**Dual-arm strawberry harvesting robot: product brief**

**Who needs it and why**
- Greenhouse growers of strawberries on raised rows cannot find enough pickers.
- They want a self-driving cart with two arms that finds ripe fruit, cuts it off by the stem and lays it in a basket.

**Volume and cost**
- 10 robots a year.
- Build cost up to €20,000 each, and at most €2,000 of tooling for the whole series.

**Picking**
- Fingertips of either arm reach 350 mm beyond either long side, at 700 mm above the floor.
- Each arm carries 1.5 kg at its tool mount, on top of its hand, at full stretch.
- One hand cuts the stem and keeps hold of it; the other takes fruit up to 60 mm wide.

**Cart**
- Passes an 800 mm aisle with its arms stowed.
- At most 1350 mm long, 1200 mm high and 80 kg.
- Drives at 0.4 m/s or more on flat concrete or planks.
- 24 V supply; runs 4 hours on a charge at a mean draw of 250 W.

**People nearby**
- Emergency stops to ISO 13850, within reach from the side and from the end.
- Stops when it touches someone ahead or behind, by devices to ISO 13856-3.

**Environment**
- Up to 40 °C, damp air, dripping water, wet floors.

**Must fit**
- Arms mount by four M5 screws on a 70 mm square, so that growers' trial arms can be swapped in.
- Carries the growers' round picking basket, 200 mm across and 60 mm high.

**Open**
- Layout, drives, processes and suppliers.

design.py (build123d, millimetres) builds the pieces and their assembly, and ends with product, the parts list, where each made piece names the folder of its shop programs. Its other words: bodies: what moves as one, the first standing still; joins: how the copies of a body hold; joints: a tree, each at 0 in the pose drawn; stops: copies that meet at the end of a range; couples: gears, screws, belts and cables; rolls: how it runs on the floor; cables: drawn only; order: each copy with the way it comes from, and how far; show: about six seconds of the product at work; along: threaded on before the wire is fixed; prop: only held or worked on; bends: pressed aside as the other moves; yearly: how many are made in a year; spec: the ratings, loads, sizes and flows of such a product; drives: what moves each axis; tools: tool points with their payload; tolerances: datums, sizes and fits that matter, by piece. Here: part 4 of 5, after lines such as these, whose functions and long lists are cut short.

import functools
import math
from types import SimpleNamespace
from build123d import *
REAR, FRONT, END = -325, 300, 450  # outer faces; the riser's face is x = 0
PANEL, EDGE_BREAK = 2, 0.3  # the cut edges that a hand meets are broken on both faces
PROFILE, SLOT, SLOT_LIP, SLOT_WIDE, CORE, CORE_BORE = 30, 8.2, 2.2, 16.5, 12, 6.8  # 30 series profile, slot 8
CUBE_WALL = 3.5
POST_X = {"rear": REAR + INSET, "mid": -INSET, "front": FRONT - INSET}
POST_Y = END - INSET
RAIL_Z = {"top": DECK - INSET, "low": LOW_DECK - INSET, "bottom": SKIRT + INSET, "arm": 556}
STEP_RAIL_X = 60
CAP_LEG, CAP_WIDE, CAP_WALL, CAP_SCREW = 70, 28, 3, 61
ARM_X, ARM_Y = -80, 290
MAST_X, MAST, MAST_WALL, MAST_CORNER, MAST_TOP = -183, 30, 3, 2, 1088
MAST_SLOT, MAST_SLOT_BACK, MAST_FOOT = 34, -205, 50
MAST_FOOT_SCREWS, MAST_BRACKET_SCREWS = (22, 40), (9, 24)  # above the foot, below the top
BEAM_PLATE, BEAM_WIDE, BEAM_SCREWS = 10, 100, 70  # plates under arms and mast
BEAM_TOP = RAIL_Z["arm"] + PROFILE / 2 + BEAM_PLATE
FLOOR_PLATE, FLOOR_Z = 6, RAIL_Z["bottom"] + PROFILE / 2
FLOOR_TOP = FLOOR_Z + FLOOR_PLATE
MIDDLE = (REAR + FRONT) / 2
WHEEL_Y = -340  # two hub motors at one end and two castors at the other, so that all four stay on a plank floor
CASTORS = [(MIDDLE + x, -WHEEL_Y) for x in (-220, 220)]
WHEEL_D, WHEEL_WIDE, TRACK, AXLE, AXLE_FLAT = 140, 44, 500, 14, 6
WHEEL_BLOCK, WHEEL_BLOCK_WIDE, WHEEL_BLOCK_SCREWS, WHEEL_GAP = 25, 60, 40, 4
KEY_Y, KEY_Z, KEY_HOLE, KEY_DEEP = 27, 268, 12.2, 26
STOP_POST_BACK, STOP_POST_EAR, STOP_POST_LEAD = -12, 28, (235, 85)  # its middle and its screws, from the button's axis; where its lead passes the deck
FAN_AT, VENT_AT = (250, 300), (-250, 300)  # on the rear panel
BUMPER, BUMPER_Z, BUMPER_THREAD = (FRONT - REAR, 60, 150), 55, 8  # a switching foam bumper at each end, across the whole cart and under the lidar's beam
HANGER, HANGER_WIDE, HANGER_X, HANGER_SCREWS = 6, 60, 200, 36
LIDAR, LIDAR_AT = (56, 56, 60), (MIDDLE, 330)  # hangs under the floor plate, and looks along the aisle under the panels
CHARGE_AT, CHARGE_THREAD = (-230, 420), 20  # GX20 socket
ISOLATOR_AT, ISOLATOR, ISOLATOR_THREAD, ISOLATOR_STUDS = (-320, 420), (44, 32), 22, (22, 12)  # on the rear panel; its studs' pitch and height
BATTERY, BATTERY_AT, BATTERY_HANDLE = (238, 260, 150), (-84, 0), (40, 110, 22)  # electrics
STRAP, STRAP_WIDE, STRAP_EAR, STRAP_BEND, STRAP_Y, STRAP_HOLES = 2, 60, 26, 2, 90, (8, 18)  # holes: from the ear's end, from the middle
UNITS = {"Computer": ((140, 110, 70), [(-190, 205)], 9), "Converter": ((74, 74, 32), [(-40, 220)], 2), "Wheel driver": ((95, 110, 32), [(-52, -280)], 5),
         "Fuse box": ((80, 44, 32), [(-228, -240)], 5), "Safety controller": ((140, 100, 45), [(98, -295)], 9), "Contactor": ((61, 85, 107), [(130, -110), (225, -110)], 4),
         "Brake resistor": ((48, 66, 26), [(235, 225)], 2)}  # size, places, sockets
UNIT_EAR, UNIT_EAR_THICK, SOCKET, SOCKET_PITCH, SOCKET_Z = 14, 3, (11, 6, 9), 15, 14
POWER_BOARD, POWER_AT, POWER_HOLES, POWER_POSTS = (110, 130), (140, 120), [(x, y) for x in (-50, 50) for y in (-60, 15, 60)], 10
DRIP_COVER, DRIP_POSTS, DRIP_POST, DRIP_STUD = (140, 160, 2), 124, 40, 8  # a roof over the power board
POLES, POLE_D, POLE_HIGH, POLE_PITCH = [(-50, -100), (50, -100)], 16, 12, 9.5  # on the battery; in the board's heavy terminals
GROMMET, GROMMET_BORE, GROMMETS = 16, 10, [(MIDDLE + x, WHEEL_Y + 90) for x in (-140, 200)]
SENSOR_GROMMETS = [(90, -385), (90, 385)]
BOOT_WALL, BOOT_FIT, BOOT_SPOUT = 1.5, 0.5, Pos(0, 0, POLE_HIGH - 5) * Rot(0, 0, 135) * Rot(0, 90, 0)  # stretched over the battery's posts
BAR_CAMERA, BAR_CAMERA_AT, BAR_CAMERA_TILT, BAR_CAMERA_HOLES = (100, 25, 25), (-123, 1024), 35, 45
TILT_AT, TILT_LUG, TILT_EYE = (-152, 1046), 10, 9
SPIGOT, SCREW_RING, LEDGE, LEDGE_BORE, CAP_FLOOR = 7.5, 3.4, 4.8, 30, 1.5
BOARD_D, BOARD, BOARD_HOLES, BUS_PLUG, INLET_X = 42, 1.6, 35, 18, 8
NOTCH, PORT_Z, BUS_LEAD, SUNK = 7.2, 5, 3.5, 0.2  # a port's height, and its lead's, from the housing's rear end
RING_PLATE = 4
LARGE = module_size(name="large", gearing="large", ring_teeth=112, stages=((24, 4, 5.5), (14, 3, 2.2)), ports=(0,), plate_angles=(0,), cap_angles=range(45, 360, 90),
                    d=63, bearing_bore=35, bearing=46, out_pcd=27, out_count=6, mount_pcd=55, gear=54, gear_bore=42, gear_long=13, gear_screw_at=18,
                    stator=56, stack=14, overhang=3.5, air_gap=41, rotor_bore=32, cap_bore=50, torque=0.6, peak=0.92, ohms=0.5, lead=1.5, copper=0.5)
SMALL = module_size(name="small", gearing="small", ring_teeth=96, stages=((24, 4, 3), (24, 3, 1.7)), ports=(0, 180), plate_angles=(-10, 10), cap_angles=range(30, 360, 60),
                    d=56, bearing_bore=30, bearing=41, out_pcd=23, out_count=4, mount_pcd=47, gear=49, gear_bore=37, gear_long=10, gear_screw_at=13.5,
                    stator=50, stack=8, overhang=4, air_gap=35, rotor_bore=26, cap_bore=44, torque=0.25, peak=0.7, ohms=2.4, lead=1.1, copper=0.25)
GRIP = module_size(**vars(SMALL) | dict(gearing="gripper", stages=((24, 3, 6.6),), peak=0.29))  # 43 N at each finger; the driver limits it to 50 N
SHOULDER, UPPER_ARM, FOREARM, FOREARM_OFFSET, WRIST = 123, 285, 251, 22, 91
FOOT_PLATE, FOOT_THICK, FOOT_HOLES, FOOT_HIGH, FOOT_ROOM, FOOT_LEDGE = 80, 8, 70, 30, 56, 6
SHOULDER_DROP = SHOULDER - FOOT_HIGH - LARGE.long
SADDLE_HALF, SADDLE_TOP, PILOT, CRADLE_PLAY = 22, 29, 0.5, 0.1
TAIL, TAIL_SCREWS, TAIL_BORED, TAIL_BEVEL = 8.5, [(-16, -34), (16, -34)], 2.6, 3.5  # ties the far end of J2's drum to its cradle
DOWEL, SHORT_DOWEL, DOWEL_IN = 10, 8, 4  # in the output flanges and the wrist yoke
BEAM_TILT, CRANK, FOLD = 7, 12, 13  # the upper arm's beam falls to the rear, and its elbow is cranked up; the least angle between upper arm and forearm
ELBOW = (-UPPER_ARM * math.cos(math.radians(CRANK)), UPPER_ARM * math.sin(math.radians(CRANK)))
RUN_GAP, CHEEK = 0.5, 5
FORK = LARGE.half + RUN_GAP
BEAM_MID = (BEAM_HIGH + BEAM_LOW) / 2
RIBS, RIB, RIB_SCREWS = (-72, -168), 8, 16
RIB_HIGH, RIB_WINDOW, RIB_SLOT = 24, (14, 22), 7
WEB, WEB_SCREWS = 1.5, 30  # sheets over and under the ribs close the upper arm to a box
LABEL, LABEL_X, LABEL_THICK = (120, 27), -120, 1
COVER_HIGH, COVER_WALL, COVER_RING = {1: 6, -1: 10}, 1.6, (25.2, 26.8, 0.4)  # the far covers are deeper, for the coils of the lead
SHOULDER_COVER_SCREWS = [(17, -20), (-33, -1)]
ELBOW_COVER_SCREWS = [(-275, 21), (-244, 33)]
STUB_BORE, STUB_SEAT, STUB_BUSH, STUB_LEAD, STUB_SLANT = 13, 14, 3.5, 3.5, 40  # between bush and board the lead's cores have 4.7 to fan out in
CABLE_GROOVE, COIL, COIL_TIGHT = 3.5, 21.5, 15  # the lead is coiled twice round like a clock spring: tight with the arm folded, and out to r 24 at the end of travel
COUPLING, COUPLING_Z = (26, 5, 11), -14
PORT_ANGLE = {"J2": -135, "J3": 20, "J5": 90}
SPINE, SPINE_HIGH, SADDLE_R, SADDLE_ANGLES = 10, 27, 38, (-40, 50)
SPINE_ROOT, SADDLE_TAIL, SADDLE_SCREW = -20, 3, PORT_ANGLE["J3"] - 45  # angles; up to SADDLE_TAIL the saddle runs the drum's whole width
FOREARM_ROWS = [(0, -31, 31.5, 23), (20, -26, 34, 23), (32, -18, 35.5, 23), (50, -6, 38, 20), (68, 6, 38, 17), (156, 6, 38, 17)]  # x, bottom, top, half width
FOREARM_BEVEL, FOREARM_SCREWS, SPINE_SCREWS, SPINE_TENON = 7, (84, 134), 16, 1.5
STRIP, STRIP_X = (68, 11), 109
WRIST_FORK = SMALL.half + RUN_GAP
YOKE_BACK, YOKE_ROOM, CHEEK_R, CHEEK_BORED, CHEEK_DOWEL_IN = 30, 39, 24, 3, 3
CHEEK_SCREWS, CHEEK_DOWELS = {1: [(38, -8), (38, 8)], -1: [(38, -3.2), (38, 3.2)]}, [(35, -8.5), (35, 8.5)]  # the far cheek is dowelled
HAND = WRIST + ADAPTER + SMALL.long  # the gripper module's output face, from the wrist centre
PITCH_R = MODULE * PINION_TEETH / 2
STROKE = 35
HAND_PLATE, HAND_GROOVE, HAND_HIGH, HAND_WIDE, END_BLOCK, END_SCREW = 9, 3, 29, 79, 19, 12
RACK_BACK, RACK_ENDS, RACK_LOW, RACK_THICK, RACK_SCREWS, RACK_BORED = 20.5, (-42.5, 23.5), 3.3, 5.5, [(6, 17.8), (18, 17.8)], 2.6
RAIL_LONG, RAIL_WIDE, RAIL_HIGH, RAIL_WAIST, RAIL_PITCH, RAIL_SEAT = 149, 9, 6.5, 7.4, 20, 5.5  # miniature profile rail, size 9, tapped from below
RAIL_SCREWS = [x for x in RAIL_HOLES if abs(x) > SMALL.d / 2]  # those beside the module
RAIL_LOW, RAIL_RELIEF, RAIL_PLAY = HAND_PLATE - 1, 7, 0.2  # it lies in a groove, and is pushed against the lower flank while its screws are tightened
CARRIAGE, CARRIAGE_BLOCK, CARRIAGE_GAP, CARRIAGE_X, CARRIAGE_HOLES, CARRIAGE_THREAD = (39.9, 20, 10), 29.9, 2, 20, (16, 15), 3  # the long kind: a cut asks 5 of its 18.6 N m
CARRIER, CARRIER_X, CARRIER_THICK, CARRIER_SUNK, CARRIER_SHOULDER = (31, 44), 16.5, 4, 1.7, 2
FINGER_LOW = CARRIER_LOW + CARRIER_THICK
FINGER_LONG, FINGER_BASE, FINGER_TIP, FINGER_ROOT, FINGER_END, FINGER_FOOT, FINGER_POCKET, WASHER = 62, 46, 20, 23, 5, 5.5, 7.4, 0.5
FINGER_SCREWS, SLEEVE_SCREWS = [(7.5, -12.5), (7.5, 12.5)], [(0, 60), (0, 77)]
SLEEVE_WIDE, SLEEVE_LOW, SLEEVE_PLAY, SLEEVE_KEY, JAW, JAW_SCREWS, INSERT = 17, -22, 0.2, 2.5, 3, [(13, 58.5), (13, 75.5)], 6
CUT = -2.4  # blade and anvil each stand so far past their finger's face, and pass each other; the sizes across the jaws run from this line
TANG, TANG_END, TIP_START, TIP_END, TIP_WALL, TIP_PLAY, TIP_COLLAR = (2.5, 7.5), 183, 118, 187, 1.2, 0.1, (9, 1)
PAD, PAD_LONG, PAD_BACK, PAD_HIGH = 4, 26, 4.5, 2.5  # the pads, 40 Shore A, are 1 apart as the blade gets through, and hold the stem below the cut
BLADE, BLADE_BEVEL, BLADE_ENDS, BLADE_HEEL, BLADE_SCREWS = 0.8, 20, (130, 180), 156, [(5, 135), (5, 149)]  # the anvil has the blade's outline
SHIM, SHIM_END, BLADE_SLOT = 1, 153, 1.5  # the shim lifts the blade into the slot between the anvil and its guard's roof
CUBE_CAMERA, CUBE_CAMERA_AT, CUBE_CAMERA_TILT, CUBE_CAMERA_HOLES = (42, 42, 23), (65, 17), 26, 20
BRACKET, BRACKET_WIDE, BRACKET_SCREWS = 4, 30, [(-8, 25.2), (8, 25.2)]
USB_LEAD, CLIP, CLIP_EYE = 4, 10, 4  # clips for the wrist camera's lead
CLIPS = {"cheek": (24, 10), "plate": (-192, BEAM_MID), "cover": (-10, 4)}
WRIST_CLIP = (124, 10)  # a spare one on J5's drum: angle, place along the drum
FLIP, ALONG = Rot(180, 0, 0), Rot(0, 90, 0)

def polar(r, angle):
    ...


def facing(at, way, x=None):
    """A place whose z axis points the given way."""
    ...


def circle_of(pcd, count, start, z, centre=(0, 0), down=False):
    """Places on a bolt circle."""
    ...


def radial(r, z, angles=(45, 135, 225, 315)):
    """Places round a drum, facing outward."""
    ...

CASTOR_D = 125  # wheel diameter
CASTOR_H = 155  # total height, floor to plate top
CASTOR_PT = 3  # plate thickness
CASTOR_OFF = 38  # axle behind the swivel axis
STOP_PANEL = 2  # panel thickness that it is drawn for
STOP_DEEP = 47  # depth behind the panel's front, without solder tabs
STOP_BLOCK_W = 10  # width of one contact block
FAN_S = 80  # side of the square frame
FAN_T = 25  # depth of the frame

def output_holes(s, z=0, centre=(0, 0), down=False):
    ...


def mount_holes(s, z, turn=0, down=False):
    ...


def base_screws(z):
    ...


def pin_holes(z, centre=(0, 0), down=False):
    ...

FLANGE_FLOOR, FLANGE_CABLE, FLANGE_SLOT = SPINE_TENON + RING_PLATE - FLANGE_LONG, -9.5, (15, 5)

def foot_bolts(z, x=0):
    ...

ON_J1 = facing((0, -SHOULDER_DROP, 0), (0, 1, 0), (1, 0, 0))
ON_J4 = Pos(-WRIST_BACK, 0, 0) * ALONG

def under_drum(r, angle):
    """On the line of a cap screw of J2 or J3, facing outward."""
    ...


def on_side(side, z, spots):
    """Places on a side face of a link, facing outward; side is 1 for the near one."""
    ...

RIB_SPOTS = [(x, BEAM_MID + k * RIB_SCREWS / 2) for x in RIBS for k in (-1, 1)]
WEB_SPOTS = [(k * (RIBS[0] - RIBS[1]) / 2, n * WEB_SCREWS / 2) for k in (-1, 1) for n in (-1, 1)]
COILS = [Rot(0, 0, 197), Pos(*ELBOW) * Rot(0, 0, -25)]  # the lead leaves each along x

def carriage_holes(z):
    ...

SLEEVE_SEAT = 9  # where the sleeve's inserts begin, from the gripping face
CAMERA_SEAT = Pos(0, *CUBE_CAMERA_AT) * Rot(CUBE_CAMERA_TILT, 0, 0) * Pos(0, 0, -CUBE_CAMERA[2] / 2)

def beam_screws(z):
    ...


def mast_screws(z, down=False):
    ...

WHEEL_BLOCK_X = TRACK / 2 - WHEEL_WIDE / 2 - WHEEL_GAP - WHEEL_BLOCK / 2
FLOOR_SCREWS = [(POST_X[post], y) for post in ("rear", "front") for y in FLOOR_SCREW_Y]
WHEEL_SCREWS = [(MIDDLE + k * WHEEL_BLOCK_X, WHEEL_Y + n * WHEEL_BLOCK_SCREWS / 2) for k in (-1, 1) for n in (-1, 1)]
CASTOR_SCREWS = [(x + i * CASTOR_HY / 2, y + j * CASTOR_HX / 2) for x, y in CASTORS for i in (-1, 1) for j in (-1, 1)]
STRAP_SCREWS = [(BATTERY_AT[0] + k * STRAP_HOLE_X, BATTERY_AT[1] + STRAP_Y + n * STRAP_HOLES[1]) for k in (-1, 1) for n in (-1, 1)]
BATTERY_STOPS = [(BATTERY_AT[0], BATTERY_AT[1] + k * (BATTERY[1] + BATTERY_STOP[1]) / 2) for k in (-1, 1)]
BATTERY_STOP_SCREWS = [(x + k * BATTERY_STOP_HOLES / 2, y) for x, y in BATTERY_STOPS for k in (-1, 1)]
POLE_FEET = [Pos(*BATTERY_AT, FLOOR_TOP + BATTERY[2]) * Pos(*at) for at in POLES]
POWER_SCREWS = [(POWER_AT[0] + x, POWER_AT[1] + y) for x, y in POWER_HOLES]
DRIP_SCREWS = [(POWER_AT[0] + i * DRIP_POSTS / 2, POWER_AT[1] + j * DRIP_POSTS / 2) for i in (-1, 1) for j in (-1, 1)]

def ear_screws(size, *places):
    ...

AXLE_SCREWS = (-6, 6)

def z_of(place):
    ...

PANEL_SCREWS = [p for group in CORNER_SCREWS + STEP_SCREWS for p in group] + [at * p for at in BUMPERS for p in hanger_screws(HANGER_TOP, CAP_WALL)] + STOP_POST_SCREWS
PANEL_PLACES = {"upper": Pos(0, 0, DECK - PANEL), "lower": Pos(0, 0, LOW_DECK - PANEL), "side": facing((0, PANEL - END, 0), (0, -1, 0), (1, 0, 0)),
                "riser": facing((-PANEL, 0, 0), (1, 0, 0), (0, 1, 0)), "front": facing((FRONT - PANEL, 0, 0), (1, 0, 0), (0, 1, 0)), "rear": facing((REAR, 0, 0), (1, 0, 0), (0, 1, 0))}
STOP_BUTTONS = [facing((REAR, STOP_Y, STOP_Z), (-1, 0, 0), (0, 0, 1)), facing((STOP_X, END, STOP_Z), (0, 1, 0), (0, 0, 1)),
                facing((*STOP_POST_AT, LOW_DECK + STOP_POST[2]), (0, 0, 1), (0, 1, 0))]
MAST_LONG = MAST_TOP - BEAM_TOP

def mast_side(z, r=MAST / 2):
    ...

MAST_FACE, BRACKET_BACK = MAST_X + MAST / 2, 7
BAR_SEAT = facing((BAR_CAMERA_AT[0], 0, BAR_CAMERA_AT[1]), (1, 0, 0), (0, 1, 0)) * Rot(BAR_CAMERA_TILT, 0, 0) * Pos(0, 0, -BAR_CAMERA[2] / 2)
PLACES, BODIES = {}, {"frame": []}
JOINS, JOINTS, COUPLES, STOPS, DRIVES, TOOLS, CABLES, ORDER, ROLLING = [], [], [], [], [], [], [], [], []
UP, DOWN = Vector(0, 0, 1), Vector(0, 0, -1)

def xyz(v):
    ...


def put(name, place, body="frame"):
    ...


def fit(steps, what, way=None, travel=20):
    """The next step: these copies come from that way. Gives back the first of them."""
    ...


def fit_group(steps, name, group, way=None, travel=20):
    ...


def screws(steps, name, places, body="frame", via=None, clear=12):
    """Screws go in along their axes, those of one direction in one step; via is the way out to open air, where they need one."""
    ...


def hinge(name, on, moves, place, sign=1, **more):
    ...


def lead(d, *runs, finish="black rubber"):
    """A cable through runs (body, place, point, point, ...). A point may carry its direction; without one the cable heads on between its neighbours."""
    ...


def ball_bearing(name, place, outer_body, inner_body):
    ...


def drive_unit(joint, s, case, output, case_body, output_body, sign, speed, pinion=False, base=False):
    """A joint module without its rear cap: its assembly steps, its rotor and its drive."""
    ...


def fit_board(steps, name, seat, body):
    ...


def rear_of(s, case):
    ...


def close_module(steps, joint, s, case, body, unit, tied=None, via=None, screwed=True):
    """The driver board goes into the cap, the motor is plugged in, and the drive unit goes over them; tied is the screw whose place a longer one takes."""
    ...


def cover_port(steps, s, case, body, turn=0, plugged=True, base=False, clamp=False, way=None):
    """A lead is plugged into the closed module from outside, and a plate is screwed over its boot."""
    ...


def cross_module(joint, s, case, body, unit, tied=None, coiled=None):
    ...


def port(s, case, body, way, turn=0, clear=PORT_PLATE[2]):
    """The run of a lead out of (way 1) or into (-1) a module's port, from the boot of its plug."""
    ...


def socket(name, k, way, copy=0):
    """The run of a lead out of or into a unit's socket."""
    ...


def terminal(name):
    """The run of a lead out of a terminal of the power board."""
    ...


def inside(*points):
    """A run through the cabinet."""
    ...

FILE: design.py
def build_arm(arm, pose):
    shoulder, upper_arm, forearm, wrist, yoke, hand, pinion = (f"{arm} {b}" for b in ("shoulder", "upper arm", "forearm", "wrist", "yoke", "hand", "pinion"))
    j1, j2, j3, j4, j5, j6, grip = (f"{arm} {j}" for j in ("J1", "J2", "J3", "J4", "J5", "J6", "grip"))
    foot = Pos(ARM_X, pose.y, BEAM_TOP)
    side = foot * Pos(0, 0, SHOULDER) * Plane.XZ.location
    upper = side * Rot(0, 0, BEAM_TILT - pose.lift)
    fore = upper * Pos(*ELBOW) * Rot(0, 0, FOLD + pose.unfold - CRANK)
    centre = fore * Pos(FOREARM, FOREARM_OFFSET)
    tool = centre * Rot(0, 0, -pose.bend)
    flange, palm = tool * Pos(WRIST, 0) * ALONG, tool * Pos(HAND, 0) * ALONG
    near, cross, flat = z_of(side), Pos(0, 0, LARGE.face), Pos(0, 0, -SMALL.face) * FLIP
    m1, m2, m3 = side * ON_J1 * Rot(0, 0, 180), side * cross * Rot(0, 0, PORT_ANGLE["J2"]), fore * cross * Rot(0, 0, PORT_ANGLE["J3"])
    m4, m5, m6, m7 = centre * ON_J4 * Rot(0, 0, 90), centre * flat * Rot(0, 0, -PORT_ANGLE["J5"]), flange * Rot(0, 0, 180), palm * Rot(0, 0, 180)
    opened, shut = math.degrees(pose.open / PITCH_R), round(math.degrees(-pose.open / PITCH_R), 2)
    hinge(j1, "frame", shoulder, side * ON_J1, range=[-154, 154])
    hinge(j2, shoulder, upper_arm, side, -1, range=[-pose.lift, 195 - pose.lift], after={j3: pose.unfold - 170})  # folded, the wrist would meet the foot
    hinge(j3, upper_arm, forearm, fore, -1, range=[pose.unfold - 175, pose.unfold])
    hinge(j4, forearm, wrist, centre * ON_J4, range=[-100, 100])
    hinge(j5, wrist, yoke, centre, -1, range=[-70 - pose.bend, 70 - pose.bend], after={j3: -45})  # folded, the hand would meet the shoulder
    hinge(j6, yoke, hand, flange, range=[-120, 120])
    hinge(grip, hand, pinion, palm, -1, range=[shut, round(math.degrees(STROKE / PITCH_R) - opened, 2)])

    # foot and J1
    base = []
    fit(base, put("Foot", rear_of(LARGE, m1)))
    fit_board(base, "Controller board", rear_of(LARGE, m1) * Pos(0, 0, -FOOT_LEDGE) * FLIP, "frame")
    close_module(base, j1, LARGE, m1, "frame", drive_unit(j1, LARGE, m1, side * ON_J1, "frame", shoulder, 1, 180, base=True)[0], screwed=False)
    fit(base, put("Foot plate", foot), DOWN, 10)
    screws(base, "Sunk screw M4x40", [foot * p for p in base_screws(0)])
    cover_port(base, LARGE, m1, "frame", base=True)
    fit_group(ORDER, f"{arm} foot", base, UP, 100)
    screws(ORDER, "Cap screw M5x16", [foot * p for p in foot_bolts(FOOT_THICK)])

    # shoulder and J2
    horn = fit(ORDER, put("Shoulder bracket", side, shoulder), UP, 10)
    screws(ORDER, "Cap screw M3x10", [side * ON_J1 * p for p in output_holes(LARGE, RING_PLATE)], shoulder)
    steps = cross_module(j2, LARGE, m2, shoulder, drive_unit(j2, LARGE, m2, upper * cross, shoulder, upper_arm, -1, 195)[0], 0, upper * COILS[0])
    fit(steps, put("Shoulder tail", side, shoulder), DOWN, 5)
    screws(steps, "Cap screw M2.5x12", [side * p for p in under_drum(SHOULDER_DROP + PILOT - TAIL_BORED, -90)], shoulder)
    fit_group(ORDER, f"{j2} module", steps, -near, 60)
    screws(ORDER, "Sunk screw M3x8", [side * p for p in mount_holes(LARGE, LARGE.half, PORT_ANGLE["J2"])], shoulder)
    screws(ORDER, "Sunk screw M3x14", [side * p for p in on_side(-1, LARGE.half, TAIL_SCREWS)], shoulder)
    cover_port(ORDER, LARGE, m2, shoulder, way=(-1, 0, 0))

    # upper arm, driven side
    outer, steps = FORK + CHEEK, []
    plates = {1: fit(steps, put("Upper plate near", upper, upper_arm))}
    dowels = [put("Dowel pin", upper * p, upper_arm) for at in ((0, 0), ELBOW) for p in pin_holes(LARGE.face - DOWEL_IN, at)]
    fit(steps, dowels, -near, DOWEL)
    JOINS.extend([dowel, plates[1], "press"] for dowel in dowels)
    fit(steps, [put("Upper rib", upper * Pos(x, BEAM_MID), upper_arm) for x in RIBS], -near, 10)
    screws(steps, "Sunk screw M3x10", [upper * p for p in on_side(1, outer - LABEL_THICK, RIB_SPOTS)], upper_arm)
    for k in (1, -1):
        seat = upper * facing((sum(RIBS) / 2, BEAM_MID + k * RIB_HIGH / 2, 0), (0, k, 0), (1, 0, 0))
        web = fit(steps, put("Upper web", seat, upper_arm), z_of(seat), 10)
        screws(steps, "Button screw M3x6", [seat * p for p in on_side(1, WEB, WEB_SPOTS)], upper_arm)
    JOINS.append([fit(steps, put("Bus coupling", upper * Pos(LABEL_X, BEAM_MID - RIB_HIGH / 2, COUPLING_Z), upper_arm), -near, 25), web, "glue"])
    fit_group(ORDER, upper_arm, steps, near, 70)
    screws(ORDER, "Cap screw M3x16", [upper * p for p in output_holes(LARGE, outer)], upper_arm)
    fit(ORDER, put("Upper shell", upper, upper_arm), -near, 70)

    # forearm, with J3 and J4
    limb, fore_half = [], FOREARM_ROWS[-1][3] - 0.6
    spine = fit(limb, put("Forearm spine", fore, forearm))
    STOPS.extend([{"joint": j2, "at": -pose.lift, "between": [plates[1], horn]}, {"joint": j3, "at": pose.unfold, "between": [spine, plates[1]]}])
    steps = cross_module(j3, LARGE, m3, forearm, drive_unit(j3, LARGE, m3, upper * Pos(*ELBOW) * cross, forearm, upper_arm, 1, 180)[0], 3, upper * COILS[1])
    fit_group(limb, f"{j3} module", steps, -near, 60)
    screws(limb, "Sunk screw M3x8", [fore * p for p in mount_holes(LARGE, LARGE.half, PORT_ANGLE["J3"])], forearm)
    screws(limb, "Sunk screw M2.5x12", [fore * p for p in under_drum(SADDLE_R - SUNK, SADDLE_SCREW)], forearm)
    fit(limb, put("Forearm flange", rear_of(SMALL, m4), forearm), z_of(m4), 10)
    screws(limb, "Cap screw M4x12", [rear_of(SMALL, m4) * p for p in circle_of(SPINE_SCREWS, 2, 0, FLANGE_FLOOR)], forearm)
    close_module(limb, j4, SMALL, m4, forearm, drive_unit(j4, SMALL, m4, centre * ON_J4, forearm, wrist, 1, 225)[0])
    cover_port(limb, LARGE, m3, forearm)
    for k, name in ((1, "near"), (-1, "far")):
        shell = fit(limb, put(f"Forearm shell {name}", fore, forearm), near * k, 35)
        screws(limb, "Sunk screw M3x16", [fore * p for p in on_side(k, fore_half, [(x, FOREARM_OFFSET) for x in FOREARM_SCREWS])], forearm)
        JOINS.append([fit(limb, put("Forearm inset", fore * on_side(k, fore_half, [(STRIP_X, FOREARM_OFFSET)])[0], forearm), near * k, 3), shell, "glue"])
    fit_group(ORDER, forearm, limb, -near, 70)
    screws(ORDER, "Cap screw M3x16", [upper * p for p in output_holes(LARGE, outer, ELBOW)], upper_arm)

    # upper arm, idler side, and the covers
    steps = []
    plates[-1] = fit(steps, put("Upper plate far", upper, upper_arm))
    for at, body in (((0, 0), shoulder), (ELBOW, forearm)):
        rings = ball_bearing("6803", upper * Pos(*at, -outer), upper_arm, body)
        fit(steps, rings, near, 7)
        JOINS.append([rings[0], plates[-1], "press"])
    fit_group(ORDER, f"{arm} idler plate", steps, -near, 10)
    screws(ORDER, "Sunk screw M3x10", [upper * p for p in on_side(-1, outer - LABEL_THICK, RIB_SPOTS)], upper_arm)
    for k, name in ((1, "near"), (-1, "far")):
        cover = fit(ORDER, [put(f"{which} cover {name}", upper * Pos(0, 0, k * outer), upper_arm) for which in ("Shoulder", "Elbow")], near * k, 8)
        screws(ORDER, f"Sunk screw M2x{COVER_HIGH[k] + 4}", [upper * p for p in on_side(k, outer + COVER_HIGH[k], SHOULDER_COVER_SCREWS + ELBOW_COVER_SCREWS)], upper_arm)
        JOINS.append([fit(ORDER, put("Upper inset", upper * on_side(k, outer - LABEL_THICK, [(LABEL_X, BEAM_MID)])[0], upper_arm), near * k, 3), plates[k], "glue"])

    # wrist: J5 in its bracket, J6 between the cheeks
    fit(ORDER, put("Wrist bracket", centre, wrist), z_of(m4), 10)
    screws(ORDER, "Cap screw M3x10", [centre * ON_J4 * p for p in output_holes(SMALL, RING_PLATE)], wrist)
    steps = cross_module(j5, SMALL, m5, wrist, drive_unit(j5, SMALL, m5, tool * flat, wrist, yoke, 1, 225)[0])
    fit_group(ORDER, f"{j5} module", steps, near, 55)
    at = centre * Rot(0, 0, WRIST_CLIP[0]) * Pos(SMALL.d / 2, 0, WRIST_CLIP[1]) * ALONG
    JOINS.append([fit(ORDER, put("Cable clip", at, wrist), z_of(at), 5), f"Housing small-{len(PLACES['Housing small'])}", "glue"])
    screws(ORDER, "Sunk screw M3x8", [centre * p for p in mount_holes(SMALL, -SMALL.half, down=True)], wrist)
    cheek = WRIST_FORK + CHEEK
    steps = []
    driven_cheek = fit(steps, put("Wrist cheek far", tool, yoke))
    dowels = [put("Short dowel pin", tool * p, yoke) for p in pin_holes(-SMALL.face - DOWEL_IN) + on_side(1, -WRIST_FORK - CHEEK_DOWEL_IN, CHEEK_DOWELS)]
    fit(steps, dowels, near, SHORT_DOWEL)
    JOINS.extend([dowel, driven_cheek, "press"] for dowel in dowels)
    fit_group(ORDER, f"{arm} driven cheek", steps, -near, 12)
    screws(ORDER, "Cap screw M3x12", [tool * p for p in output_holes(SMALL, CHEEK_BORED - cheek, down=True)], yoke)
    steps = []
    fit(steps, put("Wrist yoke", rear_of(SMALL, m6), yoke))
    unit, tool_flange = drive_unit(j6, SMALL, m6, flange, yoke, hand, 1, 225)
    close_module(steps, j6, SMALL, m6, yoke, unit)
    fit_group(ORDER, f"{j6} module", steps, near, 60)
    screws(ORDER, "Button screw M3x10", [tool * p for p in on_side(-1, cheek, CHEEK_SCREWS[-1])], yoke)
    steps = []
    plate = fit(steps, put("Wrist cheek near", tool, yoke))
    rings = ball_bearing("685", tool * Pos(0, 0, WRIST_FORK), yoke, wrist)
    fit(steps, rings, near, 7)
    JOINS.append([rings[0], plate, "press"])
    fit_group(ORDER, f"{arm} idler cheek", steps, near, 8)
    screws(ORDER, "Button screw M3x10", [tool * p for p in on_side(1, cheek, CHEEK_SCREWS[1])], yoke)
    screws(ORDER, "Button screw M3x6", [centre * Pos(0, 0, cheek)], wrist)
    TOOLS.append({"on": tool_flange, "at": xyz(flange.position), "payload_kg": 1.5})
    for link, body, on, z, spot in ((tool, yoke, driven_cheek, cheek, "cheek"), (upper, upper_arm, plates[-1], outer, "plate"), (upper, upper_arm, cover, outer + COVER_HIGH[-1], "cover")):
        JOINS.append([fit(ORDER, put("Cable clip", link * on_side(-1, z, [CLIPS[spot]])[0], body), -near, 5), on, "glue"])

    # gripper
    ahead = z_of(palm)
    fit(ORDER, put("Tool adapter", rear_of(SMALL, m7), hand), ahead, 5)
    screws(ORDER, "Cap screw M3x10", [flange * p for p in output_holes(SMALL, RING_PLATE)], hand)
    close_module(ORDER, grip, GRIP, m7, hand, drive_unit(grip, GRIP, m7, palm * Rot(0, 0, -opened), hand, pinion, -1, 400, pinion=True)[0], via=ahead * 120)
    for case, body in ((m4, forearm), (m5, wrist), (m6, yoke), (m7, hand)):  # the wrist's three outside leads
        cover_port(ORDER, SMALL, case, body, clamp=case is m4)
        cover_port(ORDER, SMALL, case, body, 180, plugged=body in (wrist, yoke))
    gear = f"Pinion-{len(PLACES['Pinion'])}"
    steps = []
    plate = fit(steps, put("Gripper plate", palm, hand))
    fingers = {k: (f"{arm} finger {name}", palm * Rot(0, 0, 90 - 90 * k) * Pos(pose.open, 0)) for k, name in ((1, "far"), (-1, "near"))}
    guide = [put("Gripper rail", palm * Pos(0, 0, RAIL_LOW), hand)] + [put("Gripper carriage", at * Pos(CARRIAGE_X, 0, RAIL_LOW), body) for body, at in fingers.values()]
    fit(steps, guide, ahead, 15)
    screws(steps, "Cap screw M3x10", [palm * Pos(x, 0, RAIL_LOW - RAIL_SEAT) * FLIP for x in RAIL_SCREWS], hand)
    screws(steps, "Button screw M3x4", [palm * p for p in radial(HAND_WIDE, END_SCREW, (0, 180))], hand)
    fit_group(ORDER, f"{arm} gripper plate", steps, ahead, 15)
    screws(ORDER, "Sunk screw M3x8", [palm * p for p in mount_holes(SMALL, HAND_GROOVE)], hand)
    racks = [put("Rack", at, body) for body, at in fingers.values()]
    fit(ORDER, racks, ahead, 20)
    bracket = fit(ORDER, put("Wrist camera bracket", palm, hand), ahead, 20)
    screws(ORDER, "Cap screw M3x12", [palm * Pos(x, y, HAND_PLATE + BRACKET) for x, y in BRACKET_SCREWS], hand)
    seat = palm * CAMERA_SEAT
    fit(ORDER, [put("Wrist camera", seat, hand), put("Wrist camera front", seat, hand)], z_of(seat), 5)
    screws(ORDER, "Button screw M3x8", [seat * Pos(k * CUBE_CAMERA_HOLES / 2, 0, -BRACKET) * FLIP for k in (1, -1)], hand)
    tips = []
    for body, at in fingers.values():
        fit(ORDER, put("Finger carrier", at, body), ahead, 20)
        screws(ORDER, "Button screw M3x5", [at * p for p in carriage_holes(FINGER_LOW - CARRIER_SUNK)], body)
        screws(ORDER, "Cap screw M2.5x16", [at * Pos(x, y, FINGER_LOW - RACK_BORED) for x, y in RACK_SCREWS], body)
    for (k, (body, at)), carriage, rack in zip(fingers.items(), guide[1:], racks):
        steps = []
        tips.append(fit(steps, put("Tool finger" if arm == "near" else "Finger", at, body)))
        if arm == "near":
            build_stem_jaw(steps, k, palm * Pos(k * pose.open, 0), body)
        feet = [at * p for p in on_side(1, FINGER_LOW + FINGER_FOOT, FINGER_SCREWS)]
        fit(steps, [put("Washer M3", p, body) for p in feet], at.x_axis.direction, 25)
        fit_group(ORDER, body, steps, ahead, 10)
        screws(ORDER, "Cap screw M3x10", [p * Pos(0, 0, WASHER) for p in feet], body, at.x_axis.direction * 80, clear=2)
        JOINTS.append({"name": body, "type": "slide", "on": hand, "moves": body, "at": xyz((at * Pos(CARRIAGE_X, 0, HAND_PLATE + 3)).position), "axis": xyz(at.x_axis.direction), "range": [-pose.open, STROKE - pose.open]})
        COUPLES.append({"follows": body, "drive": grip, "ratio": round(math.radians(PITCH_R), 6), "between": [rack, gear]})
        STOPS.append({"joint": body, "at": STROKE - pose.open, "between": [carriage, plate]})
    STOPS.append({"joint": grip, "at": shut, "between": tips})
    wire_arm(SimpleNamespace(**locals()))


def build_stem_jaw(steps, k, at, body):
    """Sleeve, jaw, pad, tip and blade or anvil on one finger; k is 1 on the far side.

    The pair of jaws gives 1 mm for 7.5 N. A stem takes about 15 N and the pads 7, so the blade is through after 2.9 of the fingers' 4.8 of overtravel; the grip is set to 30 N.
    """
    name, out, low = "far" if k > 0 else "near", at.x_axis.direction * k, -at.y_axis.direction
    sleeve_steps = []
    sleeve = fit(sleeve_steps, put(f"Stem sleeve {name}", at, body))
    seats = [at * facing((k * SLEEVE_SEAT, y, z), (-k, 0, 0)) for y, z in SLEEVE_SCREWS]
    feet = [at * facing((k * x, SLEEVE_LOW, z), (0, -1, 0)) for x, z in JAW_SCREWS]
    for places, way in ((seats, -out), (feet, low)):
        inserts = [put("Insert", p, body) for p in places]
        fit(sleeve_steps, inserts, way, 15)
        JOINS.extend([i, sleeve, "press"] for i in inserts)  # knurled, and melted in
    jaw = fit(sleeve_steps, put("Stem jaw", at * facing((0, SLEEVE_LOW - JAW * (k < 0), 0), (0, -k, 0), (k, 0, 0)), body), low, 5)
    screws(sleeve_steps, "Button screw M3x8", [p * Pos(0, 0, JAW) for p in feet], body)
    cut = at * Pos(k * CUT, SLEEVE_LOW - JAW / 2)
    flat = lambda y: cut * facing((0, y, 0), (0, -1, 0), (1, 0, 0))
    pad = fit(sleeve_steps, put("Stem pad", flat(PAD_HIGH / 2) * Pos(k * (PAD_BACK - PAD / 2), TANG_END - PAD_LONG / 2), body), -out, 3)
    JOINS.append([pad, jaw, "glue"])
    cutter, guard, top = ("Stem anvil", "Anvil tip", JAW / 2 + BLADE) if k > 0 else ("Stem blade", "Stem tip", JAW / 2 + SHIM + BLADE)
    if k < 0:
        fit(sleeve_steps, put("Blade shim", flat(top - BLADE), body), -low, 3)
    fit(sleeve_steps, put(cutter, flat(top), body), -low, 3)
    fit(sleeve_steps, put(guard, cut, body), out, 8)
    screws(sleeve_steps, "Cap screw M2x3" if k > 0 else "Cap screw M2x4", [cut * facing((k * x, top, z), (0, 1, 0)) for x, z in BLADE_SCREWS], body)
    fit_group(steps, f"{body} stem jaw", sleeve_steps, out, 20)
    screws(steps, "Sunk screw M3x14", [at * facing((0, y, z), (-k, 0, 0)) for y, z in SLEEVE_SCREWS], body)


def coil(place, stub_body, link_body, way):
    """The runs of a lead out of (way 1) or into (-1) an idler stub: through its bush, twice round inside the cover, and down the plate's groove."""
    mouth, groove, (sink, slant) = -FORK - CHEEK, BUS_LEAD / 2 - FORK - CABLE_GROOVE, polar(1, STUB_SLANT)
    deep, shallow = mouth + COVER_WALL + 2 - COVER_HIGH[-1], mouth - 2
    through = lambda along: (along * slant, -STUB_LEAD, mouth + STUB_BUSH / 2 - along * sink, slant, 0, -sink)
    turn = lambda r, angle, z: (*polar(r, angle), z, *polar(1, angle + 90), 0)
    runs = [(stub_body, [through(-2 * STUB_BUSH + 1), through(1)]),
            (link_body, [(11, 9, deep, 0, 1, 0), turn(20, 90, deep), turn(COIL_TIGHT, 180, deep), turn(COIL_TIGHT, 270, deep),
                         turn(COIL_TIGHT, 0, shallow), turn(COIL_TIGHT, 90, shallow), turn(COIL_TIGHT + 2, 180, shallow), turn(COIL, 270, shallow), (26, -COIL, groove, 1, 0, 0), (38, -COIL, groove + 1, 1, 0, 0.2)])]
    return [(body, place, *[(*p[:3], *[way * c for c in p[3:]]) for p in points[::way]]) for body, points in runs[::way]]

def wire_arm(a):
    """The supply and bus run from board to board; the camera's lead is clipped along the far side, with slack for each joint."""
    d, y0 = BUS_LEAD, a.pose.y
    lead(d, ("frame", rear_of(LARGE, a.m1), (0, 4, 2 - FOOT_LEDGE), (0, 0, SPIGOT - LEDGE - 1)))
    lead(d, port(LARGE, a.m1, "frame", 1, clear=7), ("frame", a.foot, (-70, -14, 32), (-96, 8, 30), (-75, 40, 32), (-50, 34, 55), (-47, 25, 76)), port(LARGE, a.m2, a.shoulder, -1))
    out, back = coil(a.upper * COILS[0], a.shoulder, a.upper_arm, 1), coil(a.upper * COILS[1], a.forearm, a.upper_arm, -1)
    plug = lambda k: (LABEL_X + k * COUPLING[0] / 2, BEAM_MID + (COUPLING[1] - RIB_HIGH) / 2, COUPLING_Z, -1, 0, 0)
    lead(d, *out, (a.upper_arm, a.upper, (RIBS[0], BEAM_MID, -20, -1, 0, 0.4), plug(1)))
    lead(d, (a.upper_arm, a.upper, plug(-1), (RIBS[1], BEAM_MID, COUPLING_Z, -1, 0, 0), (-222, 13, -19, -1, 0.1, -0.3), (-244, 19, -28, -1, 0.45, -0.45)), *back)
    y, z = FOREARM_OFFSET, FLANGE_CABLE
    lead(d, port(LARGE, a.m3, a.forearm, 1), (a.forearm, a.fore, (66, y - 7, z, 1, 0, 0), (138, y - 7, z, 1, 0, 0), (FOREARM_ROWS[-1][0], y - 4, z, 1, 0, 0)),
         (a.forearm, rear_of(SMALL, a.m4), (-3.5, z + 0.5, FLANGE_FLOOR, 0.1, 0.25, 1), (-1, -3, SPIGOT - LEDGE - 1)))
    port_z = SMALL.long - SMALL.face - PORT_Z  # both of J5's leads lean back from their ports, out of the yoke's way
    lead(d, port(SMALL, a.m4, a.forearm, 1, clear=0), (a.forearm, a.centre, (-65, 39, 0, 1, 0, 0), (-50, 39, 0, 1, 0, 0), (-31, 62, 1, 0.1, 1, 0.1)),
         (a.wrist, a.centre, (-15, 82, 10, 1, 0, 0.6), (-4, 69, 18, 0, -1, 0.2), (-10, 50, port_z, 0, -1, 0), (-5, 40, port_z, 1, -0.8, 0)), port(SMALL, a.m5, a.wrist, -1), finish="dark grey rubber")
    lead(d, port(SMALL, a.m5, a.wrist, 1, 180), (a.wrist, a.centre, (-14, -44, port_z, -1, 0, 0), (-27, -45, 6, 0, 0, -1), (-27, -45, -26)), (a.yoke, a.tool, (34, -26, -64), (50, -6, -52)), port(SMALL, a.m6, a.yoke, -1, 180))
    lead(d, port(SMALL, a.m6, a.yoke, 1), (a.yoke, a.tool, (61, -1, 41, 1, -0.1, 0), (90, -10, 40)), (a.hand, a.tool, (121, -22, 37, 1, 0, 0), (132, -11, 39, 0, 1, 0.2), (120, 0, 42, -1, 0, 0)), port(SMALL, a.m7, a.hand, -1), finish="grey rubber")
    lead(0.5, (a.hand, a.m7 * Pos(0, 0, -SMALL.cap_front - LEDGE + BOARD + 1), (-16, -1, 0, -1, 0.3, 0), (-19.3, -0.2, 0, -1, 0, 0), (-21.1, -2, 0, 0, -1, 0), (-19.3, -3.8, 0, 1, 0, 0), (-16, -3, 0, 1, 0.3, 0)))  # the bus terminator
    near = a.arm == "near"
    clip = lambda spot, face, way: (*CLIPS[spot], -face - CLIP_EYE, way, 0, 0)
    lead(USB_LEAD, (a.hand, a.palm * CAMERA_SEAT, (CUBE_CAMERA[0] / 2, 0, 10, 1, 0, 0), (44, -12, 14)), (a.hand, a.palm, (56, 30, -8), (56, -22, -42)), (a.yoke, a.tool, (62, 12, -42), clip("cheek", a.cheek, -1)),
         (a.wrist, a.centre, (-14, 10, -37)), (a.forearm, a.fore, (190, 44, -38), (120, 67, -32), (58, 54, -38), (12, 22, -51)),
         (a.upper_arm, a.upper, (-272, 32, -52), (-235, 15, -48), clip("plate", a.outer, 1), (-120, 12, -38), (-50, 6, -48, 1, 0, 0), clip("cover", a.outer + COVER_HIGH[-1], 1), (24, 0, -50)),
         ("frame", a.foot, (45, 44, 96), (40, 35, 55), (20, 62, 22), (-5, 68, -30)), inside((-150, y0 + 50 if near else 360, 420), (-200 if near else -215, 250 if near else 350, 340), (-225 if near else -240, 330, 230)),
         socket("Computer", 2 - (not near), -1))
    low = lambda x: ("frame", a.foot, (x, 0, -BEAM_PLATE - 20, 0, 0, 1), (x, 0, FOOT_HIGH - FOOT_LEDGE - BOARD - 8, 0, 0, 1))
    lead(7, terminal(f"{a.arm} arm"), inside((56, 90 if near else 150, 209, 0, 0, 1), (45, 20 if near else 200, 320), (-55, y0 * 0.8, 440)), low(INLET_X))
    lead(4, socket("Computer", 4 - (not near), 1), inside((-190 if near else -205, 310, 220), (-165 if near else -180, 280, 310), (-110, y0 * 0.75, 440)), low(-INLET_X))


def wire_stop_circuit():
    """The two contactors in series, the brake resistor, and all that the safety controller watches."""
    _, at, (r, *_) = terminal("contactors")
    lead(6, ("frame", at, (r, POLE_PITCH / 2, 0, 1, 0, 0)), socket("Contactor", 1, -1))
    lead(6, socket("Contactor", 2, 1), inside((177, -15, 168, 1, 0, 0)), socket("Contactor", 1, -1, 1))
    lead(6, socket("Contactor", 2, 1, 1), inside((190, -2, 184), (140, 12, 186)), ("frame", at, (r, -POLE_PITCH / 2, 0, -1, 0, 0)))
    lead(4, socket("Contactor", 3, 1), inside((177, -34, 175, 1, 0, 0)), socket("Contactor", 0, -1, 1))
    lead(5, terminal("brake"), inside((112, 230, 196), (165, 295, 192), (208, 298, 180)), socket("Brake resistor", 0, -1))
    lead(5, socket("Brake resistor", 1, 1), inside((262, 290, 175, 1, 0, 0), (282, 265, 175, 0, -1, 0), (276, 100, 175), (252, -10, 175)), socket("Contactor", 3, -1, 1))
    watch = lambda k: socket("Safety controller", k, -1)
    lead(4, socket("Computer", 8, 1), inside((-100, 305, 205), (30, 270, 228), (70, 150, 228), (66, -110, 226), (40, -185, 185)), watch(0))
    contacts = lambda button: ("frame", button * Pos(STOP_BLOCK_W / 2, 0, 8 - STOP_DEEP), (0, 14, 0, 0, 1, 0), (0, 30, 0, 0, 1, 0))
    lead(4, contacts(STOP_BUTTONS[0]), inside((-265, -295, 598), (-245, -285, 540), (-110, -200, 330), (30, -185, 235), (52, -200, 190)), watch(1))
    lead(4, contacts(STOP_BUTTONS[1]), inside((-95, 400, 570), (20, 330, 380), (78, 150, 250), (74, -110, 240), (68, -190, 190)), watch(2))
    block = Pos(-STOP_BLOCK_W / 2, 0, 8 - STOP_DEEP)  # the post's button is in series with the far end's
    lead(4, ("frame", STOP_BUTTONS[1] * block, (0, 14, 0, 0, 1, 0), (0, 30, 0, 0, 1, 0)),
         inside((-112, 409, 575, 0, 0, -1), (-98, 404, 480), (-20, 395, 425), (110, 330, 420), (222, 150, 435), (*STOP_POST_LEAD, 480, 0, 0, 1), (*STOP_POST_LEAD, 528, 0, 0, 1)),
         ("frame", STOP_BUTTONS[2] * block, (0, 20, 0, 0, -1, 0), (0, 14, 0, 0, -1, 0)))
    under = lambda side, x, y: inside((x, side * (END + HANGER), BUMPER_Z, 0, -side, 0), (x, y, FLOOR_Z - 8, 0, 0, 1), (x, y, FLOOR_TOP + 6, 0, 0, 1))
    (x, near), (_, far) = SENSOR_GROMMETS
    lead(4, under(1, x + 2.2, far), inside((90, 340, 222), (86, 150, 232), (83, -110, 228), (82, -190, 188)), watch(3))
    lead(4, under(-1, x, near), inside((92, -360, 212), (96, -240, 218), (97, -205, 196, 0, 0, -1)), watch(4))
    lead(4, socket("Contactor", 0, 1), inside((100, -38, 190, -0.4, 0, 1), (92, -58, 206, 0, -1, 0), (92, -150, 200), (110, -200, 180)), watch(5))
    lead(4, terminal("safety"), inside((218, 105, 185), (205, 20, 215), (178, -65, 215, 0, -1, 0), (178, -150, 205, 0, -1, 0), (135, -195, 182)), watch(6))
    lead(4, inside((FRONT - KEY_DEEP, -KEY_Y, KEY_Z, -1, 0, 0), (210, -30, 255), (184, -65, 230, 0, -1, 0), (184, -150, 215, 0, -1, -0.3), (150, -200, 182)), watch(7))
    lead(5, socket("Safety controller", 8, 1), inside((152, -190, 166, -0.5, 1, 0), (125, -176, 165, -1, 0, 0), (15, -184, 165, -1, 0, 0)), socket("Wheel driver", 4, -1))
    lead(4, inside((LIDAR_AT[0], LIDAR_AT[1] + LIDAR[1] / 2, FLOOR_Z - 24, 0, 1, 0), (20, far, FLOOR_Z - 24, 1, 0, 0), (x - 20, far, FLOOR_Z - 24, 1, 0, 0), (x - 2.2, far, FLOOR_Z - 6, 0, 0, 1), (x - 2.2, far, FLOOR_TOP + 6, 0, 0, 1),
                   (55, 375, 195), (-115, 335, 190)), socket("Computer", 7, -1))


def wire_cabinet():
    stud = lambda k: ("frame", PANEL_PLACES["rear"] * Pos(*ISOLATOR_AT, PANEL), (-k * ISOLATOR_STUDS[0] / 2, 0, ISOLATOR[1] + ISOLATOR_STUDS[1], 0, 0, k))
    lead(6, socket("Fuse box", 4, 1), inside((-190, -180, 205, 0, 0, 1), (-215, -265, 370)), stud(-1), finish="red rubber")
    for n, (foot, k, colour) in enumerate(zip(POLE_FEET, (-1, 1), ("black", "red"))):
        _, at, (r, *_) = terminal("battery")
        lead(6, ("frame", foot * BOOT_SPOUT, *[(0, 0, z, 0, 0, 1) for z in (POLE_D / 2, POLE_D)]), inside((-218, -70 + 8 * k, foot.position.Z + POLE_HIGH), (-236 + 7.5 * k, -145, 240)), socket("Fuse box", 1 + n, -1), finish=f"{colour} rubber")
        start = [stud(1), inside((-185, -280, 380))] if k > 0 else [socket("Fuse box", 3, 1), inside((-200, -165, 216))]
        lead(6, *start, inside((-135, -160, 265 + 8 * k), (40, -150, 295 + 8 * k), (140 - 5 * k, -50, 285 + 8 * k)),
             ("frame", at, (40, -k * POLE_PITCH / 2, 18), (r, -k * POLE_PITCH / 2, 0, -1, 0, 0)), finish=f"{colour} rubber")
    lead(6, ("frame", PANEL_PLACES["rear"] * Pos(*CHARGE_AT, PANEL), (0, 0, 8.5, 0, 0, 1)), inside((-270, -215, 385), (-262, -160, 240)), socket("Fuse box", 0, -1))
    lead(7, terminal("wheels"), inside((60, 100, 180), (55, 0, 170), (45, -140, 170), (-5, -168, 175)), socket("Wheel driver", 3, -1))
    lead(6, terminal("converter"), inside((110, 260, 180), (30, 305, 175)), socket("Converter", 1, -1))
    lead(6, socket("Converter", 0, 1), inside((-100, 318, 168)), socket("Computer", 6, -1))
    lead(4, socket("Computer", 5, 1), inside((-130, 318, 205), (35, 278, 220), (70, 150, 220), (58, -110, 216), (0, -160, 215), (-70, -175, 205)), socket("Wheel driver", 0, -1))
    lead(3, terminal("fan"), inside((130, 300, 170), (-60, 380, 166), (-280, 330, 200)), ("frame", PANEL_PLACES["rear"] * Pos(*FAN_AT, PANEL + FAN_T / 2), (0, -FAN_S / 2 - 20, 0), (0, -FAN_S / 2, 0, 0, 1, 0)))
    lead(4, terminal("main key"), inside((230, 130, 195), (225, KEY_Y + 25, 250), (FRONT - KEY_DEEP, KEY_Y, KEY_Z, 1, 0, 0)))
    wire_stop_circuit()
    for (x, y), k, n in zip(GROMMETS, (-1, 1), (1, 2)):
        axle = MIDDLE + k * WHEEL_BLOCK_X
        lead(6, inside((axle + k * (WHEEL_BLOCK / 2 + WHEEL_GAP + 8), WHEEL_Y, WHEEL_D / 2, -k, 0, 0), (axle - k * 16, WHEEL_Y, WHEEL_D / 2, -k, 0, 0), (axle - k * 44, WHEEL_Y + 30, 76, 0, 1, 0.3), (x, y, FLOOR_Z - 8, 0, 0, 1), (x, y, FLOOR_TOP + 6, 0, 0, 1),
                       (x - k * 40, -235 - k * 15, 235), (-52 + k * 45, -170, 184)), socket("Wheel driver", n, -1))
    lead(4, ("frame", BAR_SEAT, (BAR_CAMERA[0] / 2, 0, 8, 1, 0, 0)), inside((-145, 68, 1010), (-175, 35, 945), (-165, 22, 865), (-108, 22, 820), (-84, 20, 770), (-100, 15, 705), (-146, 5, 648), (-125, 0, 618),
         *[(ARM_X, 0, BEAM_TOP + z, 0, 0, -1) for z in (3, -BEAM_PLATE)], (-130, 120, 450), (-245, 300, 300), (-252, 320, 215)), socket("Computer", 0, -1))


def build_chassis():
    """The floor plate with its running gear and the electrics."""
    fit(ORDER, put("Floor plate", Pos(0, 0, FLOOR_Z)))
    for at in GROMMETS + SENSOR_GROMMETS:
        JOINS.append([fit(ORDER, put("Grommet", Pos(*at, FLOOR_Z)), UP, 12), "Floor plate-1", "snap"])
    for n, (x, y) in enumerate(CASTORS, 1):
        at = Pos(x, y, FLOOR_Z) * Rot(0, 0, 90)
        parts = [put("Castor plate", at), put("Castor fork", at, f"castor fork {n}"), put("Castor wheel", at, f"castor wheel {n}")]
        fit(ORDER, parts, DOWN, 10)
        hinge(f"castor swivel {n}", "frame", f"castor fork {n}", at)
        hinge(f"castor wheel {n}", f"castor fork {n}", f"castor wheel {n}", at * facing((-CASTOR_OFF, 0, CASTOR_D / 2 - CASTOR_H), (0, 1, 0)))
        ROLLING.append([f"castor wheel {n}", parts[2]])
    for k, row in ((-1, [p for n, p in enumerate(CASTOR_SCREWS) if n % 4 < 2]), (1, [p for n, p in enumerate(CASTOR_SCREWS) if n % 4 >= 2])):
        fit(ORDER, [put("Lock nut M8", Pos(x, y, FLOOR_Z - CASTOR_PT) * FLIP) for x, y in row], (k, 0, 0), 40)
    screws(ORDER, "Button screw M8x20", [Pos(x, y, FLOOR_TOP) for x, y in CASTOR_SCREWS])
    for k, name in ((-1, "rear wheel"), (1, "front wheel")):
        at = facing((MIDDLE + k * WHEEL_BLOCK_X, WHEEL_Y, WHEEL_D / 2), (k, 0, 0), (0, k, 0))
        hub = []
        fit(hub, put("Wheel block", at))
        parts = [put("Hub motor stator", at), put("Hub motor wheel", at, name)]
        fit(hub, parts, z_of(at), 30)
        screws(hub, "Set screw M6x12", [at * facing((0, -AXLE_FLAT - 12, z), (0, -1, 0)) for z in AXLE_SCREWS])
        fit_group(ORDER, name, hub, DOWN, 10)
        hinge(name, "frame", name, at * Pos(0, 0, WHEEL_BLOCK / 2 + WHEEL_GAP + WHEEL_WIDE / 2), -k)
        DRIVES.append({"joint": name, "by": parts, "rated": 4, "peak": 12, "speed": 328, "brake": True})  # the wheel driver's limit, 0.4 m/s
        ROLLING.append([name, parts[1]])
    screws(ORDER, "Cap screw M8x20", [Pos(x, y, FLOOR_TOP) for x, y in WHEEL_SCREWS])
    battery = fit(ORDER, put("Battery", Pos(*BATTERY_AT, FLOOR_TOP)), UP, 10)
    for at in POLE_FEET:
        JOINS.append([fit(ORDER, put("Pole boot", at), UP, 15), battery, "press"])
    fit(ORDER, [put("Battery stop", Pos(*at, FLOOR_TOP)) for at in BATTERY_STOPS], UP, 155)
    screws(ORDER, "Button screw M4x12", [Pos(x, y, FLOOR_TOP + FLOOR_PLATE) for x, y in BATTERY_STOP_SCREWS])
    fit(ORDER, put("Battery strap", Pos(BATTERY_AT[0], BATTERY_AT[1] + STRAP_Y, FLOOR_TOP)), UP, 155)
    screws(ORDER, "Button screw M4x8", [Pos(x, y, FLOOR_TOP + STRAP) for x, y in STRAP_SCREWS])
    for name, (size, places, _) in UNITS.items():
        fit(ORDER, [put(name, Pos(*at, FLOOR_TOP)) for at in places], UP, 10)
        screws(ORDER, "Button screw M4x8", [Pos(x, y, FLOOR_TOP + UNIT_EAR_THICK) for x, y in ear_screws(size, *places)])
    fit(ORDER, put("Lidar", Pos(*LIDAR_AT, FLOOR_Z) * FLIP), DOWN, 10)
    screws(ORDER, "Button screw M4x8", [Pos(x, y, FLOOR_Z - UNIT_EAR_THICK) * FLIP for x, y in ear_screws(LIDAR, LIDAR_AT)])
    fit(ORDER, [put("Board post", Pos(x, y, FLOOR_TOP)) for x, y in POWER_SCREWS], UP, 10)
    fit(ORDER, put("Power board", Pos(*POWER_AT, FLOOR_TOP + POWER_POSTS)), UP, 10)
    screws(ORDER, "Cap screw M3x16", [Pos(x, y, FLOOR_TOP + POWER_POSTS + BOARD) for x, y in POWER_SCREWS])
    fit(ORDER, [put("Cover post", Pos(x, y, FLOOR_TOP)) for x, y in DRIP_SCREWS], UP, 10)
    fit(ORDER, put("Drip cover", Pos(*POWER_AT, FLOOR_TOP + DRIP_POST)), UP, 10)
    screws(ORDER, "Button screw M4x8", [Pos(x, y, FLOOR_TOP + DRIP_POST + DRIP_COVER[2]) for x, y in DRIP_SCREWS])


def build_frame():
    """Posts and rails with their slot nuts, the arm plates and the mast."""
    h = PROFILE / 2
    nuts = [("Slot nut M4", p * Pos(0, 0, -CAP_WALL - PANEL)) for p in PANEL_SCREWS]
    nuts += [("Slot nut M6", facing((x, y, FLOOR_Z), UP, (0, 1, 0))) for x, y in FLOOR_SCREWS]
    nuts += [("Slot nut M6", Pos(0, y) * p * Rot(0, 0, 90)) for y in (-ARM_Y, 0, ARM_Y) for p in beam_screws(BEAM_TOP - BEAM_PLATE)]

    def member(steps, name, start, end, outward, way):
        """A post or rail between two joints, with its nuts slid in from the nearer end."""
        start, end = Vector(start), Vector(end)
        along, long = (end - start).normalized(), (end - start).length - PROFILE
        place = facing(start + along * h, along, outward)
        group = []
        copy = fit(group, put(name, place))
        inside = [(n, p, (place.inverse() * p).position) for n, p in nuts]
        inside = [(n, p, q.Z) for n, p, q in inside if max(abs(q.X), abs(q.Y)) < h + 0.1 and 0 < q.Z < long]
        for n, p, z in sorted(inside, key=lambda nut: abs(nut[2] - long / 2)):
            fit(group, put(n, p), along if z > long / 2 else -along, round(min(z, long - z) + 12))
        fit_group(steps, f"{copy} with nuts", group, way, 35) if inside else fit(steps, copy, way, 35)

    def bolts(steps, at, ways, cube=True, via=None):
        screws(steps, "Button screw M8x16" if cube else "Button screw M8x35", [facing(Vector(at) + Vector(w) * (h - CUBE_WALL if cube else -CORE / 2), -Vector(w)) for w in ways], via=via)

    rear, mid, front = POST_X.values()
    top, low, bottom, arm = RAIL_Z.values()
    for x, way in ((rear, -1), (front, 1)):
        member(ORDER, "Long rail", (x, -POST_Y, bottom), (x, POST_Y, bottom), UP, Vector(way, 0, 0))
    screws(ORDER, "Cap screw M6x14", [Pos(x, y, FLOOR_TOP) for x, y in FLOOR_SCREWS])
    beams = ((rear, arm), (mid, arm), (STEP_RAIL_X, low))
    for side, end in ((-1, "near"), (1, "far")):
        steps, y, out = [], side * POST_Y, Vector(0, side, 0)
        cube = lambda x, z, sx, sz: put("Corner cube", facing((x, y, z), (0, 0, sz), (sx, 0, 0) if -sx * side * sz > 0 else -out))
        member(steps, "Bottom cross rail", (rear, y, bottom), (front, y, bottom), DOWN, None)
        member(steps, f"Mid post {end}", (mid, y, bottom), (mid, y, top), out, UP)
        bolts(steps, (mid, y, bottom), [UP], cube=False)
        for x, sx, post, z, rail in ((rear, 1, "Rear post", top, "Top cross rail"), (front, -1, "Front post", low, "Low cross rail")):
            fit(steps, cube(x, bottom, sx, 1), out, 35)
            member(steps, post, (x, y, bottom), (x, y, z), out, out)
            bolts(steps, (x, y, bottom), [(sx, 0, 0), UP])
            fit(steps, cube(x, z, sx, -1), out, 35)
            member(steps, rail, (min(x, mid), y, z), (max(x, mid), y, z), out, out)
            bolts(steps, (x, y, z), [(sx, 0, 0), DOWN])
        bolts(steps, (mid, y, low), [(1, 0, 0)], False, out * 40)
        fit(steps, cube(mid, top, -1, -1), out, 35)
        bolts(steps, (mid, y, top), [(-1, 0, 0), DOWN])
        fit_group(ORDER, f"{end} side frame", steps, out, 35)
        for x in (rear, front):
            bolts(ORDER, (x, y, bottom), [-out])
        for x, z in beams:
            if side < 0:
                member(ORDER, "Long rail", (x, -POST_Y, z), (x, POST_Y, z), UP, -out)
            bolts(ORDER, (x, y, z), [-out], cube=False)

    fit(ORDER, [put("Arm plate", Pos(0, y, BEAM_TOP - BEAM_PLATE)) for y in (-ARM_Y, ARM_Y)], UP, 80)
    steps = []
    plate = fit(steps, put("Mast plate", Pos(0, 0, BEAM_TOP - BEAM_PLATE)))
    JOINS.append([fit(steps, put("Cable plug", Pos(ARM_X, 0, BEAM_TOP)), UP, 12), plate, "press"])
    mast = Pos(MAST_X, 0, BEAM_TOP)
    fit(steps, put("Mast foot", mast), UP, 5)
    screws(steps, "Cap screw M5x20", [mast * p for p in mast_screws(-BEAM_PLATE, down=True)])
    tube = fit(steps, put("Mast", mast), UP, MAST_FOOT + 2)
    screws(steps, "Button screw M4x12", [mast * mast_side(z) for z in MAST_FOOT_SCREWS])
    JOINS.append([fit(steps, put("Mast plug", Pos(MAST_X, 0, MAST_TOP)), UP, 8), tube, "press"])
    tilt = Pos(TILT_AT[0], 0, TILT_AT[1]) * Plane.XZ.location
    fit(steps, put("Mast bracket", tilt), (1, 0, 0), 5)
    screws(steps, "Button screw M3x10", [mast * mast_side(MAST_LONG - z, MAST / 2 + BRACKET_BACK - 0.5) for z in MAST_BRACKET_SCREWS])
    head = []
    fit(head, put("Camera cradle", BAR_SEAT))
    fit(head, [put("Mast camera", BAR_SEAT), put("Mast camera front", BAR_SEAT)], z_of(BAR_SEAT), 5)
    screws(head, "Button screw M3x8", [BAR_SEAT * Pos(k * BAR_CAMERA_HOLES / 2, 0, -BRACKET - 1) * FLIP for k in (1, -1)])
    fit_group(steps, "mast camera", head, (1, 0, 0), 25)
    for face in on_side(1, TILT_LUG, [(0, 0)]) + on_side(-1, TILT_LUG, [(0, 0)]):
        fit(steps, put("Washer M5", tilt * face), z_of(tilt * face), 6)
    screws(steps, "Cap screw M5x30", [tilt * Pos(0, 0, TILT_LUG + 1)])
    fit(steps, put("Lock nut M5", tilt * Pos(0, 0, -TILT_LUG - 1) * FLIP), (0, 1, 0), 9)
    fit_group(ORDER, "mast", steps, UP, 90)
    screws(ORDER, "Cap screw M6x18", [Pos(0, y) * p for y in (-ARM_Y, 0, ARM_Y) for p in beam_screws(BEAM_TOP)])
    for x, z, way in ((rear, top, (-1, 0, 0)), (mid, top, (1, 0, 0)), (front, low, (1, 0, 0))):
        member(ORDER, "Long rail", (x, -POST_Y, z), (x, POST_Y, z), UP, Vector(way))
        for side in (-1, 1):
            bolts(ORDER, (x, side * POST_Y, z), [(0, -side, 0)])


def fit_stop_button(steps, at, wall=STOP_PANEL, travel=30):
    fit(steps, [put("Stop button body", at), put("Stop button head", at)], z_of(at), 30)
    fit(steps, put("Stop button nut", at * Pos(0, 0, STOP_PANEL - wall)), -z_of(at), travel)
    fit(steps, put("Stop button contacts", at), -z_of(at), travel)
